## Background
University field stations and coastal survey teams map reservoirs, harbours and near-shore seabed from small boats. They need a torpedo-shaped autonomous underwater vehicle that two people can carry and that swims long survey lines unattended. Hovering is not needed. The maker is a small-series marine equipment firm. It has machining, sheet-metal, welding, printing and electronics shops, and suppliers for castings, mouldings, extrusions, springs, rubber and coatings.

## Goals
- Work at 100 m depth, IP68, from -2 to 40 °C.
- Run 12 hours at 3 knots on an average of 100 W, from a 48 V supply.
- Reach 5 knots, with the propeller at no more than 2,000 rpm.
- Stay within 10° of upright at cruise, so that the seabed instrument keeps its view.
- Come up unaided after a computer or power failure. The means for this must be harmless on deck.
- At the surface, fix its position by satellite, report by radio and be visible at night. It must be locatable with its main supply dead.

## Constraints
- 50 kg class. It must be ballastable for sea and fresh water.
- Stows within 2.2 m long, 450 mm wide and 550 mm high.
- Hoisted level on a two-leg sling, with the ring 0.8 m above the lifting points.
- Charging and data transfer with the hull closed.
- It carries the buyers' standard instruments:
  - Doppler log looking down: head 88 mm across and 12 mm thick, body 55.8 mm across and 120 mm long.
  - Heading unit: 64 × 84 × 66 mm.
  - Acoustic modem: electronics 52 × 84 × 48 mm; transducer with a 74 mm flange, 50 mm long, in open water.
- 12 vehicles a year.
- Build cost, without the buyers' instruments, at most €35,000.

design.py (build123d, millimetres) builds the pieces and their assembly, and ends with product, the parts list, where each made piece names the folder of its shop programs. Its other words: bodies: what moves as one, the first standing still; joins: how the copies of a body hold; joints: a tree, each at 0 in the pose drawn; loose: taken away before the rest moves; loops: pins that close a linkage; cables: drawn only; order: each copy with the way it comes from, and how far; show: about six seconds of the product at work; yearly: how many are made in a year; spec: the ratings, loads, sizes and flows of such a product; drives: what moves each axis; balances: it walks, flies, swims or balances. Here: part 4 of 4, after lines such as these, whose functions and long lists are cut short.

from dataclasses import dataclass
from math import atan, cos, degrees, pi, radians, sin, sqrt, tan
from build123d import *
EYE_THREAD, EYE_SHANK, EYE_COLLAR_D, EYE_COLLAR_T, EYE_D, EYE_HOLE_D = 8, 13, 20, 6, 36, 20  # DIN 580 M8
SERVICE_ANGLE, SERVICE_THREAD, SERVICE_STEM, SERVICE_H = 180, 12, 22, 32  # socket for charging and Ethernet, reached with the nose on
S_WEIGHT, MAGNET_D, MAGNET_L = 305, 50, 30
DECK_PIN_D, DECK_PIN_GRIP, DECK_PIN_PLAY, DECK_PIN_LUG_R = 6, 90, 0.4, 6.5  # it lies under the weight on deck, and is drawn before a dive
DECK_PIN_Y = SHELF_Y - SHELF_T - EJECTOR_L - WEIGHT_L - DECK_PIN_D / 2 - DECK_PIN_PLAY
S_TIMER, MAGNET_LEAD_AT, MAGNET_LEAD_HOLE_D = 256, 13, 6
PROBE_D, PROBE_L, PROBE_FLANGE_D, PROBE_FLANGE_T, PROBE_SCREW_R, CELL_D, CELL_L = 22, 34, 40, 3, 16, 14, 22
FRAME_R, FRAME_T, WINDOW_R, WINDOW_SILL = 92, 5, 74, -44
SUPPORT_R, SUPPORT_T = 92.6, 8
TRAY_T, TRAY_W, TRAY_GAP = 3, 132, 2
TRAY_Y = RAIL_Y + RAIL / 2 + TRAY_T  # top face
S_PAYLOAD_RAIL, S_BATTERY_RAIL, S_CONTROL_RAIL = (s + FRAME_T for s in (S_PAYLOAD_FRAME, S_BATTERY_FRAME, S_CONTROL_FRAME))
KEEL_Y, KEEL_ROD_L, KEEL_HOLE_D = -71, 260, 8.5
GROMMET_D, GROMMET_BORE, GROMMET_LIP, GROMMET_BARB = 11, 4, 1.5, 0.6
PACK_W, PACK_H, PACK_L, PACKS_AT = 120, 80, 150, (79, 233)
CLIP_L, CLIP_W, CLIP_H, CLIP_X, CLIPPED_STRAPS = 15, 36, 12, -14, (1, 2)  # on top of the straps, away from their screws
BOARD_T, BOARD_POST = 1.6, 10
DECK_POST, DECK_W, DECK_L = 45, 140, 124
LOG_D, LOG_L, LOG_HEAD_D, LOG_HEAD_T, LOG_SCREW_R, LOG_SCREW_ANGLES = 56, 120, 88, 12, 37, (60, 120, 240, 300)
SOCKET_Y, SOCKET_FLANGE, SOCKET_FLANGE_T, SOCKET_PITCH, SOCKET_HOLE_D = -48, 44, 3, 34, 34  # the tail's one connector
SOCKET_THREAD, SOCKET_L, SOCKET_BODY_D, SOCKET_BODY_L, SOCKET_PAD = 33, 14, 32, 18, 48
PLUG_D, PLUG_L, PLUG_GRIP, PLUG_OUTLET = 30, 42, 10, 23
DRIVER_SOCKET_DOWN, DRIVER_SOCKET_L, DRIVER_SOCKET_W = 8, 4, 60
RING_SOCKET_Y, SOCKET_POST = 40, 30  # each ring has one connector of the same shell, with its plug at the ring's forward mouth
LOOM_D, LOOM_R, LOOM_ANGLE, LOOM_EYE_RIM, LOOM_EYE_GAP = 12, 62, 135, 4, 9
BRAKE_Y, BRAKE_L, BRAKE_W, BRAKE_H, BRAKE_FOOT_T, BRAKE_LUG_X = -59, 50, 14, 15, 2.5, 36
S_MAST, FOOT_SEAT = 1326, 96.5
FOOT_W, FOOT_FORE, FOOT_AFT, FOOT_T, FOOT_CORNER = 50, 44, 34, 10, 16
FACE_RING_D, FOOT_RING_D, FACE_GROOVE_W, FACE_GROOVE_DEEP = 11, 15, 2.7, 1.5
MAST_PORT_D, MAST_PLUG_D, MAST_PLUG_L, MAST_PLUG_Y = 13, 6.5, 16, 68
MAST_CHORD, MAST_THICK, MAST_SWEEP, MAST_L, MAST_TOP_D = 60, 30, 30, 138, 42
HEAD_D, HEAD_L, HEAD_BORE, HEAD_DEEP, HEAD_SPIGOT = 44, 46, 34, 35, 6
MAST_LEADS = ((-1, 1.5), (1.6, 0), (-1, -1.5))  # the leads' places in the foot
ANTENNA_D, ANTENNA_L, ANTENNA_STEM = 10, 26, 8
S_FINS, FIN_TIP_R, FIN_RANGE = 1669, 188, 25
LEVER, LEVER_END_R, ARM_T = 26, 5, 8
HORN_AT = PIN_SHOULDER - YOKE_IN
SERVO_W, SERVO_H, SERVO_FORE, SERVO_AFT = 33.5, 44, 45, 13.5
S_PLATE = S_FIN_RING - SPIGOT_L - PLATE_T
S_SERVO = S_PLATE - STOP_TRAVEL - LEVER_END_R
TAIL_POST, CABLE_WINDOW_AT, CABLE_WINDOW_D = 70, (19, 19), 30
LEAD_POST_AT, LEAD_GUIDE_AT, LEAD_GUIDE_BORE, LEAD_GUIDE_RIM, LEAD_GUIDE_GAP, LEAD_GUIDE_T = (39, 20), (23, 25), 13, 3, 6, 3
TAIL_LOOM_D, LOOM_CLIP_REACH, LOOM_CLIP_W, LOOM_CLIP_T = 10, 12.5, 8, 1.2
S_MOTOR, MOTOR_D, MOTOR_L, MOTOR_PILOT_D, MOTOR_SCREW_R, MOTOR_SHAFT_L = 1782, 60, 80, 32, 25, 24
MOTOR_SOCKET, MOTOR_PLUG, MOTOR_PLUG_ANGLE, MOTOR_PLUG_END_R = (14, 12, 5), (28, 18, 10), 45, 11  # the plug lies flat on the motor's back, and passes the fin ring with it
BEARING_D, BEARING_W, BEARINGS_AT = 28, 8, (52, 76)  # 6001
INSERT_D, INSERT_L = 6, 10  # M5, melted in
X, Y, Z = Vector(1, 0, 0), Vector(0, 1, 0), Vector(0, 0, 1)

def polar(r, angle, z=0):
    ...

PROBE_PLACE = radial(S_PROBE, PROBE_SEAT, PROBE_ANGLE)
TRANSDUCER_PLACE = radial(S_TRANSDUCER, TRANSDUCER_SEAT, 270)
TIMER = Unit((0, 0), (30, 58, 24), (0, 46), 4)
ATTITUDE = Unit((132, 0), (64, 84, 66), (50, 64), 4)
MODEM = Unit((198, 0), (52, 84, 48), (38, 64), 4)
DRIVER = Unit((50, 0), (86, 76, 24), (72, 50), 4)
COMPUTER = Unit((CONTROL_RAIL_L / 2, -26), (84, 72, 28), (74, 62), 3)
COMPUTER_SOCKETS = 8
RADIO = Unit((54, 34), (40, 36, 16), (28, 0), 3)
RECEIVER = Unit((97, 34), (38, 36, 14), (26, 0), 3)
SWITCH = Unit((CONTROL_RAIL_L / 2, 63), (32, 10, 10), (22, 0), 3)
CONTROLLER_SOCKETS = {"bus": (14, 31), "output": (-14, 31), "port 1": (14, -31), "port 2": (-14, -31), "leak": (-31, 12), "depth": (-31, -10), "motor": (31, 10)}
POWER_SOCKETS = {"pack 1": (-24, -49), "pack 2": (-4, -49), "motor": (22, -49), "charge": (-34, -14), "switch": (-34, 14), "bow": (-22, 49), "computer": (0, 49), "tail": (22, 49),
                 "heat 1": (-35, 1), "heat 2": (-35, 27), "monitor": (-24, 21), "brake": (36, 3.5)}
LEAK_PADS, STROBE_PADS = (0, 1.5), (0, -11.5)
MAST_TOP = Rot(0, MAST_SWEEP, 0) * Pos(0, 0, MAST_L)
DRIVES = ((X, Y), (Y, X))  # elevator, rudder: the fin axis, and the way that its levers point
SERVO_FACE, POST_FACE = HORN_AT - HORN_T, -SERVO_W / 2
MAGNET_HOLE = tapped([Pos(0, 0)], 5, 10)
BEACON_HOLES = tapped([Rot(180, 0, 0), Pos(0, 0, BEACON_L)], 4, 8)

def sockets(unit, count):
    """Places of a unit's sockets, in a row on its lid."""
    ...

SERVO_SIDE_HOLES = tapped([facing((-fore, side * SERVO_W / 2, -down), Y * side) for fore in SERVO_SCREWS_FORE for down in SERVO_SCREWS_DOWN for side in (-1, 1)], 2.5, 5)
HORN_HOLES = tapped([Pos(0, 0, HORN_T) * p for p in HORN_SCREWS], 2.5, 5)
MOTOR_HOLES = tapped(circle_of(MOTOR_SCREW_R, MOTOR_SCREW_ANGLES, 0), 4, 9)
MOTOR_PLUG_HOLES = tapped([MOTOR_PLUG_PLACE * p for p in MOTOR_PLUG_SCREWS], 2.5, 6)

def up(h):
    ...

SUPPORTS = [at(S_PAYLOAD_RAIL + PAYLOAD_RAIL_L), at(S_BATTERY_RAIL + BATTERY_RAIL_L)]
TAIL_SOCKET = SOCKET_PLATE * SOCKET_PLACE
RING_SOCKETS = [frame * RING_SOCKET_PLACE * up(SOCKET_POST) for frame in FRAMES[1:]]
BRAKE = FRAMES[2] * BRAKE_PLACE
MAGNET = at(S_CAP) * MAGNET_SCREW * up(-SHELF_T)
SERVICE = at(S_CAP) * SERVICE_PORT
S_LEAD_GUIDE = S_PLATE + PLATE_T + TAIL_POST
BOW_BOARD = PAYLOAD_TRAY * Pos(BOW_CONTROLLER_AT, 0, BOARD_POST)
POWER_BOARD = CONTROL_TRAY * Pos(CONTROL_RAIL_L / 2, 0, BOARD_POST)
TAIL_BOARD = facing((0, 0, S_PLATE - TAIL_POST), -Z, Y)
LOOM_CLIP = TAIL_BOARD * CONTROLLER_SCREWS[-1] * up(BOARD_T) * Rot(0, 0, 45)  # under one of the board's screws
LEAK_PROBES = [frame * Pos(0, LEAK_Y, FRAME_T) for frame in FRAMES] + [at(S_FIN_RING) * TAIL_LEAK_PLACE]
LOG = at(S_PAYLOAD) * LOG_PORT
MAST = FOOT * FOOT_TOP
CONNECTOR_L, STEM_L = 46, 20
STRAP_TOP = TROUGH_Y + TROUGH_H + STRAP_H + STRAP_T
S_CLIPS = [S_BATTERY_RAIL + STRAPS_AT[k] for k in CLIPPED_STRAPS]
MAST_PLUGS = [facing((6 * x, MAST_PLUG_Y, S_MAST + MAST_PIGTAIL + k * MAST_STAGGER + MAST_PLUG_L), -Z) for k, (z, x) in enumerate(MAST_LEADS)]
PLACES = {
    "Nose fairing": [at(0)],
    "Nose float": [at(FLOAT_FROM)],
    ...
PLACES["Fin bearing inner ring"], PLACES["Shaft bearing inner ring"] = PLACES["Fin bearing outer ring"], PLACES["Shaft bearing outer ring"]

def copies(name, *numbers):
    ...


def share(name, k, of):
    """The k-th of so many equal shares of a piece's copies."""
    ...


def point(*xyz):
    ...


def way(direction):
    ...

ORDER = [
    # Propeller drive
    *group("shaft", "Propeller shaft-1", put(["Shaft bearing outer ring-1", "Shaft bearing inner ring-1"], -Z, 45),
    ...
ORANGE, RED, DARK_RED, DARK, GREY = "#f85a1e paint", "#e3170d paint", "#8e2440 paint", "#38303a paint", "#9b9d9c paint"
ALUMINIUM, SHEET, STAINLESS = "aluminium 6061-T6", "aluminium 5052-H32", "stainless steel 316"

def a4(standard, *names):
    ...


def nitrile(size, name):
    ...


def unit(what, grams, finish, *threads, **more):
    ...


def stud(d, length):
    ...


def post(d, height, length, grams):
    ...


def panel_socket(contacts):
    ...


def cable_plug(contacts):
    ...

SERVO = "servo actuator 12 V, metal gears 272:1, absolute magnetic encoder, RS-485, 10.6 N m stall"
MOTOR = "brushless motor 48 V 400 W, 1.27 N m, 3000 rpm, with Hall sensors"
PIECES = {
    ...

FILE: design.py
    **nitrile("21.5x2", "Cartridge O-ring"), **nitrile(f"{FACE_RING_D}x2", "Mast O-ring"), **nitrile(f"{FOOT_RING_D}x2", "Foot O-ring"), **nitrile("60x2", "Log O-ring"),
    **a4(f"INSERT M5x{INSERT_L}", "Mast insert", "Nose insert"),
    "Mast potting": unit("clear polyurethane potting compound", 30, "clear", material="TPU"),
    "Mast plug": unit("miniature in-line plug and socket, latching: SMB coaxial for the antennas, 2 pins for the strobe", 3, "nickel"),
    "Tail socket": panel_socket("5 power contacts 100 V 20 A and 19 signal contacts"), "Tail plug": cable_plug("5 power contacts 100 V 20 A and 19 signal contacts"),
    "Ring socket": panel_socket("4 power pins 100 V 20 A and 32 signal pins 5 A"), "Ring plug": cable_plug("shrouded female contacts: 4 for power 100 V 20 A and 32 for signals 5 A"),
    "Motor plug": unit("flat keyed motor plug with side outlet, 3 power contacts 100 V 20 A and 5 signal contacts", 12, "black plastic"),
    "Brake resistor": unit("aluminium-housed wirewound resistor 6.8 ohm 50 W, 500 W for 1 s", 32, "#b8892e paint"),
    "Grommet": unit(f"push-in cable grommet, bore {GROMMET_BORE}, for a hole of {KEEL_HOLE_D} in plate of {FRAME_T}", 0.5, "black rubber", material="rubber EPDM"),
    "Loom clip": unit(f"P-clip for a loom of {TAIL_LOOM_D} mm", 1, "white plastic", material="PA6"),
    "Cable clip": unit("self-adhesive latching clip for flat cable runs", 2, "white plastic", material="PA6"),
    "Board post": post(3, BOARD_POST, 6, 2), "Socket post": post(3, SOCKET_POST, 6, 6), "Tail post": post(3, TAIL_POST, 6, 14), "Deck post": post(4, DECK_POST, 10, 15),
    **{name: unit("shoulder screw 4x5 M3, low head, with thread lock", 1.5, "stainless steel", stud(3, 4), material=STAINLESS) for name in ("Yoke pin", "Crank pin")},
    "Fin circlip": unit("spiral retaining ring without lugs, for a 19 bore, 1 thick", 0.7, "stainless steel", material="stainless spring steel 301", flexible=True),
    "Shaft circlip": unit("circlip DIN 472 28x1.2", 1.8, "stainless steel", material="stainless spring steel 301", flexible=True),
    "Fin seal": unit("rotary shaft seal 10x16x4, spring-loaded lip, 20 bar", 1, "black rubber", material="rubber FKM"),
    "Shaft seal": unit("rotary shaft seal 10x18x6, spring-loaded PTFE-faced lip, 20 bar", 2, "black rubber", material="rubber FKM"),
    "Coupling": unit("flexible beam coupling 25x30, bores 10 and 10, clamp hubs, 4 N m", 32, "aluminium"),
    "Motor stator": unit(MOTOR, 750, "black paint", MOTOR_HOLES.threads(), MOTOR_PLUG_HOLES.threads()), "Motor rotor": unit(MOTOR, 350, "steel"),
    "Servo": unit(SERVO, 155, "black paint", SERVO_SIDE_HOLES.threads()), "Servo horn": unit(SERVO, 10, "aluminium", HORN_HOLES.threads()),
    "Battery pack": unit("lithium-ion battery pack 48 V 14 Ah (13S4P) with protection circuit, fuse and thermistor", 2950, "#2458b0 plastic"),
    "Motor driver": unit("brushless motor driver 100 V 20 A, Hall inputs, enable input, current limit", 260, "#24456e paint", DRIVER.holes.threads()),
    "Mission computer": unit("fanless single-board computer 12 V 8 W, CAN, Ethernet, I2C, serial ports", 260, "black paint", COMPUTER.holes.threads()),
    "Radio modem": unit("UHF radio modem 12 V 1 W", 45, "aluminium", RADIO.holes.threads()),
    "Satellite receiver": unit("GNSS receiver 5 V 0.5 W", 35, "aluminium", RECEIVER.holes.threads()),
    "Magnetic switch": unit("latching reed switch 100 V 0.5 A, main switch and stop", 8, "black plastic", SWITCH.holes.threads()),
    "Attitude unit": unit("fibre-optic attitude and heading unit 12 V 5 W", 650, "#b8892e paint", ATTITUDE.holes.threads()),
    "Acoustic modem": unit("acoustic modem electronics 12 V 2 W", 330, "dark grey paint", MODEM.holes.threads()),
    "Doppler log": unit("Doppler velocity log 1 MHz 12 V 4 W, 300 m", 720, "black plastic"),
    "Obstacle sonar": unit("echo sounder 500 kHz 12 V 1 W, 300 m", 180, "black plastic"),
    "Modem transducer": unit("potted flange-mounted acoustic transducer 25 kHz, 300 m", 260, "black plastic"),
    "Water probe": unit("flange-mounted conductivity and temperature probe 12 V 0.3 W, 300 m", 60, "black plastic"),
    "Holding magnet": unit("permanent holding magnet 350 N with a 12 V release coil, potted, 300 m", 380, "nickel", MAGNET_HOLE.threads()),
    "Deck pin": unit(f"ball-lock pin {DECK_PIN_D}x{DECK_PIN_GRIP} with push button", 32, "stainless steel", material=STAINLESS),
    "Release timer": unit("potted release timer with its own cell and depth switch, 12 V input, 300 m", 70, "dark grey paint", TIMER.holes.threads()),
    "Service connector": unit("right-angle wet-mate bulkhead connector M12 with face seal and blanking plug, 8 pins: charging 5 A and Ethernet", 90, "black plastic", stud(SERVICE_THREAD, SERVICE_STEM)),
    "Depth sensor": unit("pressure sensor 30 bar, M10 with face seal", 22, "stainless steel", stud(10, STEM_L), material=STAINLESS),
    "Bulkhead connector": unit("wet-mate bulkhead connector M10 with face seal and plug, 4 pins 10 A", 45, "black plastic", stud(10, STEM_L)),
    "Vent plug": unit("pressure-relief valve and vacuum port, M10 with face seal, opens at 1 bar inside", 8, "#2a2022 paint", stud(10, 12), material=ALUMINIUM),
    "Recovery eye": unit(f"eye bolt DIN 580 M{EYE_THREAD} with thread lock", 55, "stainless steel", stud(EYE_THREAD, EYE_SHANK), material=STAINLESS),
    "Anode": unit("zinc hull anode 40x20x6", 31, "zinc", material="zinc"),
    "Antenna": unit("helical GNSS and UHF antenna", 12, "black plastic"),
    "Radio beacon": unit("radio locator beacon with its own cell, 200 m", 38, RED, BEACON_HOLES.threads()),
    "Beacon whip": unit("whip antenna with M4 stud", 3, "black plastic", stud(4, 6)),
}


def fin_pair(k):
    return [copy for name in ("Fin shaft", "Fork screw", "Fin bearing inner ring", "Yoke", "Cross screw", "Yoke pin") for copy in share(name, k, 2)]


def crank_set(k):
    return [copy for name in ("Servo horn", "Crank", "Horn screw", "Crank pin") for copy in share(name, k, 2)]


AXES = ("elevator", "rudder")


def linkage(k):
    """The servo's crank, the link and the yoke make a parallelogram, so the fins turn as the servo does."""
    name, (u, v) = AXES[k], DRIVES[k]
    return [{"name": name, "type": "hinge", "on": "hull", "moves": f"{name} crank", "at": point(u * HORN_AT + Z * S_SERVO), "axis": way(u), "range": [-FIN_RANGE, FIN_RANGE]},
            {"name": f"{name} link", "type": "hinge", "on": f"{name} crank", "moves": f"{name} link", "at": point(u * SERVO_FACE + v * LEVER + Z * S_SERVO), "axis": way(u)},
            {"name": f"{name} fins", "type": "hinge", "on": "hull", "moves": f"{name} fins", "at": point(0, 0, S_FINS), "axis": way(u)}]


def lead(d, colour, *points):
    """A cable that is fixed in the hull, through points of the hull frame."""
    spots = [Vector(p) for p in points]
    legs = [(b - a).normalized() for a, b in zip(spots, spots[1:])]
    ways = [legs[0], *[(a + b).normalized() for a, b in zip(legs, legs[1:])], legs[-1]]
    return {"d": d, "finish": f"{colour} rubber", "through": [["hull", point(p), way(w)] for p, w in zip(spots, ways)]}


def plug(place, spot, rise=6):
    """A socket, and the point straight above it."""
    return [(place * Pos(Vector(spot)) * up(h)).position for h in (0, rise)]


def on_board(place, spots, name):
    return plug(place, (*spots[name], BOARD_T))


def bow(name):
    return on_board(BOW_BOARD, CONTROLLER_SOCKETS, name)


def tail(name):
    return on_board(TAIL_BOARD, CONTROLLER_SOCKETS, name)


def power(name):
    return on_board(POWER_BOARD, POWER_SOCKETS, name)


def lid(name, box, count, k):
    return plug(PLACES[name][0], sockets(box, count)[k] + Z * 4, 4)


def computer(k):
    """Down onto the computer's k-th socket."""
    socket, above = lid("Mission computer", COMPUTER, COMPUTER_SOCKETS, k)
    return [above + Y * 6, socket]


def wet(k):
    return plug(PLACES["Bulkhead connector"][k], Z * CONNECTOR_L)


def dry(k):
    return plug((PLACES["Bulkhead connector"] + PLACES["Depth sensor"])[k], -Z * STEM_L, -8)


def service(y):
    return plug(SERVICE, (0, y, -SERVICE_STEM), -8)


def coil(x, y, r, start, end, first, turns):
    """A service loop, wound about a line along the hull."""
    steps = round(6 * abs(turns))
    return [Vector(x, y, start + (end - start) * k / steps) + polar(r, first + 360 * turns * k / steps) for k in range(steps + 1)]


def tail_socket(x, y):
    """Into the back of the tail's socket."""
    return plug(TAIL_SOCKET, (x, y - SOCKET_Y, -SOCKET_BODY_L), -2)[::-1]

def pack(k):
    return plug(PLACES["Battery pack"][k], (PACK_L / 2 - 12, -36, PACK_H + 5), 3)


def run(x, y, *stations):
    return [(x, y, s) for s in stations]


def mast_plug(k):
    return plug(MAST_PLUGS[k], (0, 0, 0), -6)[::-1]


def mast_lead(k, *end):
    """From its plug to the hull's port, through the foot and up the mast to the antenna, or on through points over the mast's spigot."""
    z, x = MAST_LEADS[k]
    spots = [(z, x, 4 - MAST_L), *(end or [(z, x, -ANTENNA_STEM)])]
    tail_end = [*plug(MAST_PLUGS[k], Z * MAST_PLUG_L, 3), (4 * x, MAST_PLUG_Y, S_MAST + 22), (2 * x, MAST_PLUG_Y + 5, S_MAST + z + 6)]
    return [*tail_end, *[(x, FOOT_SEAT + h, S_MAST + z) for h in (-12, FOOT_T - 2)], *[(MAST * MAST_TOP * up(HEAD_SPIGOT) * Pos(*p)).position for p in spots]]


def ring_socket(k, x, y):
    """Out of the back of the k-th ring's socket, as far as its frame."""
    return plug(RING_SOCKETS[k], (x, RING_SOCKET_Y - y, -SOCKET_BODY_L), SOCKET_BODY_L - SOCKET_POST + 1)


def ring_loom(k):
    """From its branch through the support's eye, and round a hoop to the side of the k-th ring's plug."""
    outlet = (PLACES["Ring plug"][k] * up(PLUG_OUTLET)).position + X * PLUG_D / 2
    eye = [polar(LOOM_R, LOOM_ANGLE, s) for s in sorted({S_SUPPORTS[k], S_SUPPORTS[k] + SUPPORT_T, outlet.Z - 17})]
    hoop = [polar(LOOM_R, LOOM_ANGLE + turn, outlet.Z + aft) for turn, aft in ((12, 14), (42, 28), (75, 28), (105, 22), (135, 15), (165, 8), (195, 3), (225, 0))]
    return lead(LOOM_D, "black", RING_BRANCHES[k], *eye, *hoop, outlet + Vector(35, -12), outlet + X * 7, outlet)


def clipped(x, *clips):
    return run(CLIP_X + x, STRAP_TOP + CLIP_H / 2, *[S_CLIPS[k] + side * CLIP_L / 2 for k in clips for side in (-1, 1)])


def driver(x):
    return run(x, DRIVER_Y, S_DRIVER_BACK, S_DRIVER_BACK + 6)


def brake_lead(side):
    """From a lug of the resistor, over the frame's sill and under the power board to its socket."""
    lug = plug(BRAKE * up(BRAKE_H / 2) * Rot(0, 90 * side, 0), Z * BRAKE_LUG_X, 2)
    x = POWER_SOCKETS["brake"][1] + 2 * side
    return lead(2, "orange", *lug, (45 * side, -51, 1290), (39 * side, -40, 1296), (27 * side, -40, 1308), *run(x + 6 * side, -45, 1334, 1400), (x, -44, 1416), (x, -34, 1430),
                (x, -23, 1422), *[p + X * 2 * side for p in power("brake")[::-1]])


S_SUPPORTS = [place.position.Z for place in SUPPORTS]
RING_BRANCHES = FORE_BRANCH, AFT_BRANCH = [polar(LOOM_R, LOOM_ANGLE, s - SUPPORT_T) for s in S_SUPPORTS]  # where each ring's loom divides
TO_STROBE = [(-1.5, -1, -30), (-4, 0, -16), (-6.3, 0, -4), (-6.5, 0, 6), (-5, -6.5, 13), (*STROBE_PADS, 7), (*STROBE_PADS, BOARD_T)]


S_DRIVER_BACK = S_CONTROL_RAIL + DRIVER.at[0] + DRIVER.size[0] / 2 + DRIVER_SOCKET_L
DRIVER_Y = TRAY_Y - TRAY_T - DRIVER_SOCKET_DOWN
S_SERVO_FRONT, S_MOTOR_BACK = S_SERVO - SERVO_FORE, S_MOTOR - MOTOR_L
CLIPPED = (LOOM_CLIP * Pos(LOOM_CLIP_REACH, 0, TAIL_LOOM_D / 2 + LOOM_CLIP_T)).position
BRANCH = polar(63, 30, CLIPPED.Z)  # where the tail's loom divides
MOTOR_OUTLET = (PLACES["Motor plug"][0] * Pos(MOTOR_PLUG[0] / 2, 0, MOTOR_PLUG[2] / 2)).position
GUIDED = (S_PLATE - 2, S_LEAD_GUIDE + LEAD_GUIDE_T)

# Rails
#   48 V battery bus: two packs of 14 Ah, each through a 15 A fuse and an ideal diode on the power board, so neither can feed the other.
#     Each is charged through a diode of its own, with 2 A in all, at the service connector, which also carries the computer's Ethernet.
#     The ring's plug is mated with the packs live; a damper on the power board takes the ringing of their leads.
#   48 V load bus, 12 A: behind the power board's soft-starting main switch, which the magnetic switch opens at once, under full load too; that stops every drive.
#     When the propeller gives energy back, a chopper on the power board switches in the brake resistor at 58.2 V, and out at 56.5 V.
#     Its 6.8 ohm take 500 W, which is all that the motor can return at its current limit.
#   12 V, 5 A: the power board's converter; it runs with CAN in the bus cables to the computer and both controllers.
#   3.3 V, 0.1 A: made on each controller board and on the power board.
# Loads
#   Propeller motor, 9 A (12 A at most), and its Hall sensors: motor driver; command, enable and speed on the tail controller's "motor" socket.
#   Elevator and rudder servos with their encoders, 0.9 A each at rated torque and 1.4 A at most: tail controller, ports 1 and 2 (RS-485).
#   Strobe, 0.17 A in flashes: tail controller's output.
#   Release timer: bow controller's output. When that has been off for a minute below 3 m, on an abort or a blackout, the timer's own cell
#     pulses the magnet's release coil. A reset, or a stop on deck or at the surface, leaves the weight where it is.
#   Obstacle sonar and water probe: bow controller, ports 1 and 2. Depth sensor: its I2C socket.
#   Brake resistor, 8.6 A in pulses: the power board's "brake" socket.
#   Leak probes, in parallel pairs: those of the payload and battery sections on the bow controller's "leak" socket, those of the control section and the end cone on the tail controller's.
#   Battery monitor (bus volts, current and charge; each pack's volts and thermistor): the computer's I2C port. A low or hot pack ends the mission.
#   Doppler log, attitude unit, acoustic modem, radio and satellite receiver: the computer's powered ports.
CABLES = [
    # In the flooded nose. The leads of sonar, probe and transducer have 230 mm and more of slack, so the nose comes clear of the shelf before they are unplugged
    lead(5, "black", *run(0, 0, 100, 150), (-3, 7, 191), (-8, 25, 207), *coil(18, 42, 24, 215, 268, 170, -2), (3, 56, 278), *wet(1)[::-1]),
    lead(4, "black", *[(PROBE_PLACE * Pos(0, y, 8 - PROBE_L)).position for y in (PROBE_D / 2, PROBE_D)], (-64, 10, 232), *coil(-36, 40, 20, 216, 272, 160, -2), (-36, 54, 282), *wet(2)[::-1]),
    lead(5, "black", *plug(TRANSDUCER_PLACE, (0, 0, 0), -16), (-5, -70, 229), *coil(14, -50, 22, 230, 260, 180, -2), (0, -32, 262), (24, -26, 263), (46, -22, 266), (57, -4, 271), (52, 16, 282), *wet(0)[::-1]),
    lead(4, "black", (-TIMER.size[1] / 2, -2, S_TIMER), (-36, -2, S_TIMER), (-47, 4, 270), (-45, 20, 288), *wet(3)[::-1]),
    lead(3, "black", *plug(MAGNET, (-MAGNET_LEAD_AT, 0, 0), 8), (0, 2, 282), (0, 2, S_TIMER + TIMER.size[0] / 2)),
    # From the front cap to the bow controller and the modem
    lead(4, "grey", *dry(1), (8, 43, 404), (4, 38, 424), (-24, 10, 468), (-31, -16, 484), *bow("port 1")[::-1]),
    lead(4, "grey", *dry(2), (-9, 42, 404), (-8, 35, 424), (-26, 4, 449), (-31, -18, 456), *bow("port 2")[::-1]),
    lead(3, "red", *dry(3), (-30, 14, 408), (14, -2, 440), (30, -18, 455), *bow("output")[::-1]),
    lead(2, "grey", *dry(4), (36, -4, 408), (-4, -14, 432), *bow("depth")[::-1]),
    lead(2, "yellow", *plug(LEAK_PROBES[0], (*LEAK_PADS, BOARD_T), 2), (8, -81, 433), (40, -73, 434), (60, -65, 434), (71, -50, 434), (60, -32, 434), (22, -22, 437), *bow("leak")[::-1]),
    lead(4, "black", *dry(0), *run(46, 34, 430, 590), (22, 30, 626), (8, 20, 638), *lid("Acoustic modem", MODEM, 2, 1)[::-1]),
    # All that crosses the joint ring gathers in one loom. Its hoop pays out 250 mm, so the joint opens by 200 mm before the plug is parted; so does the lug ring's
    lead(4, "red", *service(2.5), (-56, -2, 420), (-60, 16, 500), (-54, 36, 600), FORE_BRANCH),
    lead(4, "green", *service(-2.5), (-55, 5, 420), (-57, 24, 500), (-49, 43, 600), FORE_BRANCH),
    lead(5, "blue", *bow("bus"), (28, -10, 490), (10, 22, 510), (-24, 44, 560), (-42, 46, 610), FORE_BRANCH),
    lead(2, "yellow", *bow("leak"), (8, -22, 446), (-16, -8, 480), (-48, 24, 520), (-47, 37, 600), FORE_BRANCH),
    lead(3, "grey", *lid("Attitude unit", ATTITUDE, 1, 0), (-6, 37, 586), (-30, 43, 612), FORE_BRANCH),
    lead(3, "grey", *lid("Acoustic modem", MODEM, 2, 0), (-9, 19, 634), (-20, 29, 622), (-34, 36, 622), (-42, 41, 633), FORE_BRANCH),
    lead(3, "grey", *plug(LOG, -Z * LOG_L, -4), (-2, 45, 709), (-12, 52, 665), (-16, 55, 634), (-29, 53, 623), (-41, 48, 631), FORE_BRANCH),
    ring_loom(0),
    # In the battery section. Each pack's lead carries its thermistor's pair too
    lead(8, "black", *ring_socket(0, 0, RING_SOCKET_Y), (0, RING_SOCKET_Y, 890), (-3, 34, 940), *clipped(8, 0, 1), (-12, 38, 1110), (-34, 50, 1162), AFT_BRANCH),
    lead(5, "red", *pack(0), (-34, 35, 1022), (-28, 36, 1037), *clipped(-8, 1), (-32, 36, 1105), (-46, 48, 1160), AFT_BRANCH),
    lead(5, "red", *pack(1), (-39, 38, 1175), AFT_BRANCH),
    lead(2, "yellow", *plug(LEAK_PROBES[1], (*LEAK_PADS, BOARD_T), 2), (0, -81, 879), (0, -76, 881), (0, -71.5, 878), *run(0, KEEL_Y, 873, 863), (0, -60, 855), (0, 16, 863), (0, 27, 861), ring_socket(0, 0, 30)[0]),
    ring_loom(1),
    # From the lug ring's socket: power drops ahead of the deck to the power board, and signals run over it to the computer
    lead(5, "red", *ring_socket(1, -11, 39), (-16, 32, 1307), (-22, 16, 1310), (-28, -3, 1310), (-36, -14, 1322), (-44, -11, 1345), (-48, -15, 1364), *power("pack 2")[::-1]),
    lead(5, "red", *ring_socket(1, -7, 34), (-10, 27, 1307), (-15, 12, 1311), (-21, -7, 1309), (-35, -21, 1322), (-45, -18, 1338), (-48, -22, 1347), *power("pack 1")[::-1]),
    lead(4, "red", *ring_socket(1, -2, 31), (-4, 25, 1306), (-8, 10, 1310), (-11, -4, 1311), (-13, -14, 1322), (-14, -19, 1335), *power("charge")[::-1]),
    lead(2, "grey", *ring_socket(1, 2, 29), (1, 25, 1305), (0, 10, 1309), (0, -4, 1310), (1, -14, 1322), (1, -20, 1337), *power("heat 1")[::-1]),
    lead(2, "grey", *ring_socket(1, 6, 31), (6, 26, 1306), (8, 10, 1309), (11, -4, 1310), (19, -14, 1322), (26, -20, 1337), *power("heat 2")[::-1]),
    lead(5, "blue", *ring_socket(1, 10, 36), (14, 29, 1307), (19, 14, 1311), (25, -4, 1310), (34, -16, 1322), (43, -15, 1341), (48, -21, 1350), *power("bow")[::-1]),
    lead(3, "grey", *ring_socket(1, -9, 46), (-13, 47, 1315), (-38, 48, 1360), (-47, 50, 1400), *computer(1)),
    lead(3, "grey", *ring_socket(1, -4, 50), (-7, 50, 1315), (-26, 49, 1360), (-38, 50, 1400), *computer(2)),
    lead(3, "grey", *ring_socket(1, 2, 50), (0, 50, 1315), (-16, 49, 1360), (-29, 50, 1400), *computer(3)),
    lead(4, "green", *ring_socket(1, 8, 46), (7, 48, 1315), (-6, 52, 1360), (-20, 53, 1398), *computer(4)),
    # In the control section
    lead(4, "blue", *power("computer"), (58, -16, 1384), (76, -8, 1404), (72, 14, 1428), (30, 34, 1446), (-36, 50, 1438), (-54, 52, 1422), *computer(0)),
    lead(2, "grey", *power("monitor"), (21, -14, 1365), (12, -10, 1425), (8, 2, 1445), (6, 24, 1440), (5, 48, 1422), *computer(7)),
    lead(2, "yellow", *power("switch"), (20, -24, 1343), (40, -27, 1336), (62, -16, 1338), (76, -2, 1340), (68, 5, 1348), (63, 5, 1354), (63, 5, 1360)),
    lead(2, "grey", *computer(5)[::-1], (-2, 48, 1398), (18, 38, 1378), *lid("Radio modem", RADIO, 2, 0)[::-1]),
    lead(2, "grey", *computer(6)[::-1], (10, 48, 1407), (24, 36, 1410), *lid("Satellite receiver", RECEIVER, 2, 0)[::-1]),
    lead(5, "red", *power("motor"), (-46, -17, 1405), (-37, -15, 1422), (-28, -28, 1434), (-25, -46, 1433), (-24, -58, 1418), *driver(-24)[::-1]),
    brake_lead(-1), brake_lead(1),
    # To the mast. These leads lie in loops, so their plugs can be drawn up through the hull's port and parted outside
    lead(2, "black", *lid("Radio modem", RADIO, 2, 1), (48, 36, 1369), *coil(42, 50, 12, 1372, 1394, 0, 1.25), (26, 65, 1402), (13, 68, 1402), *mast_plug(0)),
    lead(2, "black", *lid("Satellite receiver", RECEIVER, 2, 1), (48, 34, 1411), *coil(42, 48, 12, 1413, 1430, 0, 1.25), (22, 65, 1433), (5, 68, 1429), *mast_plug(1)),
    lead(2, "yellow", *tail_socket(-7, -39)[::-1], (-10, -34, 1427), (-13, -22, 1428), (-15, -10, 1442), (-17, 6, 1448), *coil(-36, 20, 16, 1448, 1458, 0, 2), (-16, 44, 1460), (-11, 62, 1458), *mast_plug(2)),
    lead(2, "black", *mast_lead(0)), lead(2, "black", *mast_lead(1)), lead(2, "yellow", *mast_lead(2, *TO_STROBE)),
    # All that crosses the tail joint ends in its one socket
    lead(5, "blue", *power("tail"), (46, -16, 1409), (36, -16, 1420), (20, -34, 1424), *tail_socket(7, -42)),
    lead(2, "yellow", *plug(LEAK_PROBES[2], (*LEAK_PADS, BOARD_T), 2), *run(0, -81, 1330, 1396), (0, -67, 1418), *tail_socket(0, -61)),
    *[lead(d, colour, *driver(x), *tail_socket(x, y)) for d, colour, x, y in ((6, "orange", -6, -55), (3, "grey", 3, -56), (3, "grey", 9, -54))],
    # In the tail. Its loom lies in a hoop, and pays out 200 mm, so the plug is mated in view with the tail on its cradle; a clip takes its pull
    lead(TAIL_LOOM_D, "black", *run(-PLUG_D / 2, SOCKET_Y, 1494), (-32, SOCKET_Y, 1494), *[polar(64, a, s) for a, s in ((205, 1495), (175, 1497), (145, 1502), (115, 1510), (85, 1517))],
         *[CLIPPED + polar(side * LOOM_CLIP_W, 135) for side in (1, 0, -1)], BRANCH),
    lead(5, "blue", BRANCH, (62, 20, 1505), (53, 9, 1497), (38, 6, 1502), *tail("bus")[::-1]),
    lead(3, "grey", BRANCH, (53, 24, 1511), (42, 23, 1502), (18, 30, 1505), *tail("motor")[::-1]),
    lead(2, "yellow", BRANCH, (55, 12, 1515), (38, -10, 1510), *tail("output")[::-1]),
    lead(2, "yellow", BRANCH, (61, 8, 1512), (44, -26, 1508), (18, -31, 1510), *tail("leak")[::-1]),
    lead(3, "black", *tail("port 1"), (-42, 8, 1510), (-54, 1, 1520), *run(-55, 0, S_SERVO_FRONT - 6, S_SERVO_FRONT)),
    lead(3, "black", *tail("port 2"), (-22, -30, 1510), (-4, -52, 1518), *run(0, -55, S_SERVO_FRONT - 6, S_SERVO_FRONT)),
    # The motor's phases and Hall wires share one lead. Its bight pays out through the guide, so the end cone comes 150 mm aft before the plug is unscrewed
    lead(7, "orange", BRANCH, *[polar(64, a, s) for a, s in ((0, 1521), (-32, 1522), (-48, 1530), (-55, 1548), (-48, 1566), (-32, 1574), (-5, 1574))], (58, 15, 1574), (44, 23, 1575), (29, 23, 1582),
         *[polar(32, MOTOR_PLUG_ANGLE, s) for s in GUIDED], *[polar(r, MOTOR_PLUG_ANGLE, s) for r, s in ((29, 1687), (22, 1694), (13, 1697))], MOTOR_OUTLET),
    lead(2, "yellow", BRANCH, (57, 26, 1532), (48, 28, 1555), (34, 29.5, 1578), *run(26, 28.5, *GUIDED), (28, 24, 1692), *[polar(32, a, s) for a, s in ((30, 1704), (15, 1713), (-5, 1722), (-25, 1731), (-45, 1741))],
         (16, -29, 1753), (7, -35, 1758), *plug(LEAK_PROBES[3], (*LEAK_PADS, BOARD_T), 5)[::-1]),
]


KEYED = ("Front cap", "Joint ring", "Joint ring", "Lug ring", "Lug ring", "Tail cone", "Fin ring", "Fin ring")
product = {
    "name": "Autonomous underwater vehicle",
    "yearly": 12,
    "pieces": PIECES,
    "bodies": {"hull": ["Front cap-1"],
               "propeller": [c for name in ("Propeller", "Spinner", "Propeller nut", "Drive pin", "Propeller shaft", "Shaft bearing inner ring", "Coupling", "Motor rotor") for c in copies(name)],
               "elevator fins": copies("Elevator fin") + fin_pair(0), "elevator crank": crank_set(0), "elevator link": ["Link-1"],
               "rudder fins": copies("Rudder fin") + fin_pair(1), "rudder crank": crank_set(1), "rudder link": ["Link-2"], "deck pin": ["Deck pin-1"]},
    "joins": [["Drop weight-1", "Holding magnet-1", "magnet"],
              *[[pin, f"{piece}-1", "press"] for pin, piece in zip(copies("Key pin"), KEYED)],
              ["Mast potting-1", "Mast foot-1", "glue"], ["Mast potting-1", "Mast-1", "glue"], ["Mast head-1", "Mast-1", "glue"], ["Strobe board-1", "Mast-1", "glue"], ["Antenna-1", "Mast-1", "glue"],
              ["Coupling-1", "Motor rotor-1", "clamp"], ["Coupling-1", "Propeller shaft-1", "clamp"], *[[seal, "Drive housing-1", "press"] for seal in copies("Shaft seal")],
              *[[dowel, "Payload tray-1", "press"] for dowel in copies("Dowel")],
              # The inserts are knurled
              *[[insert, "Mast-1", "press"] for insert in copies("Mast insert")], *[[insert, "Nose fairing-1", "press"] for insert in copies("Nose insert")],
              *[[clip, f"Battery strap-{k + 1}", "glue"] for clip, k in zip(copies("Cable clip"), CLIPPED_STRAPS)],
              *[[pad, strap, "glue"] for pad, strap in zip(copies("Strap pad"), copies("Battery strap"))],
              # The journals are ground to k5 on the propeller shaft and to js5, a push fit, on the fin shafts; drawn at their nominal size
              *[[ring, "Propeller shaft-1", "press"] for ring in copies("Shaft bearing inner ring")],
              *[[ring, shaft, "press"] for k, shaft in enumerate(copies("Fin shaft")) for ring in share("Fin bearing inner ring", k, 4)],
              *[[seal, body, "press"] for seal, body in zip(copies("Fin seal"), copies("Fin cartridge"))]],
    "joints": [{"name": "propeller", "type": "hinge", "on": "hull", "moves": "propeller", "at": point(0, 0, S_MOTOR + BEARINGS_AT[1]), "axis": way(-Z)}, *linkage(0), *linkage(1),
               {"name": "deck pin", "type": "slide", "on": "hull", "moves": "deck pin", "at": point(0, DECK_PIN_Y, S_WEIGHT), "axis": way(X), "range": [0, DECK_PIN_GRIP + 2 * DECK_PIN_D], "loose": True}],
    "loops": [{"between": [f"{name} link", f"{name} fins"], "at": point(u * SERVO_FACE + v * LEVER + Z * S_FINS), "axis": way(u)} for name, (u, v) in zip(AXES, DRIVES)],
    # The peaks are those of the current limits: 20 A in the motor driver, 1.4 A in each servo.
    "drives": [{"joint": "propeller", "by": ["Motor stator-1", "Motor rotor-1"], "rated": 1.27, "peak": 2.4, "speed": 12000},
               *[{"joint": name, "by": [f"Servo-{k}", f"Servo horn-{k}"], "rated": 2.1, "peak": 3.3, "speed": 120} for k, name in enumerate(AXES, 1)]],
    "balances": True,
    "cables": CABLES,
    "order": ORDER,
    "show": [{"move": {"propeller": 720}, "seconds": 1, "steady": True},
             {"move": {"propeller": 1620, "elevator": FIN_RANGE}, "seconds": 1, "steady": True},
             {"move": {"propeller": 2700, "elevator": -FIN_RANGE}, "seconds": 1.2, "steady": True},
             {"move": {"propeller": 3600, "elevator": 0, "rudder": FIN_RANGE}, "seconds": 1, "steady": True},
             {"move": {"propeller": 4680, "rudder": -FIN_RANGE}, "seconds": 1.2, "steady": True},
             {"move": {"propeller": 5400, "rudder": 0}, "seconds": 0.8, "steady": True}],
    "spec": {"grams": 47000, "depth_m": 100, "volts": 48, "watts": 100, "run_hours": 12, "ip": 68, "use": "marine, wet", "celsius": [-2, 40], "rpm": 2000},
}
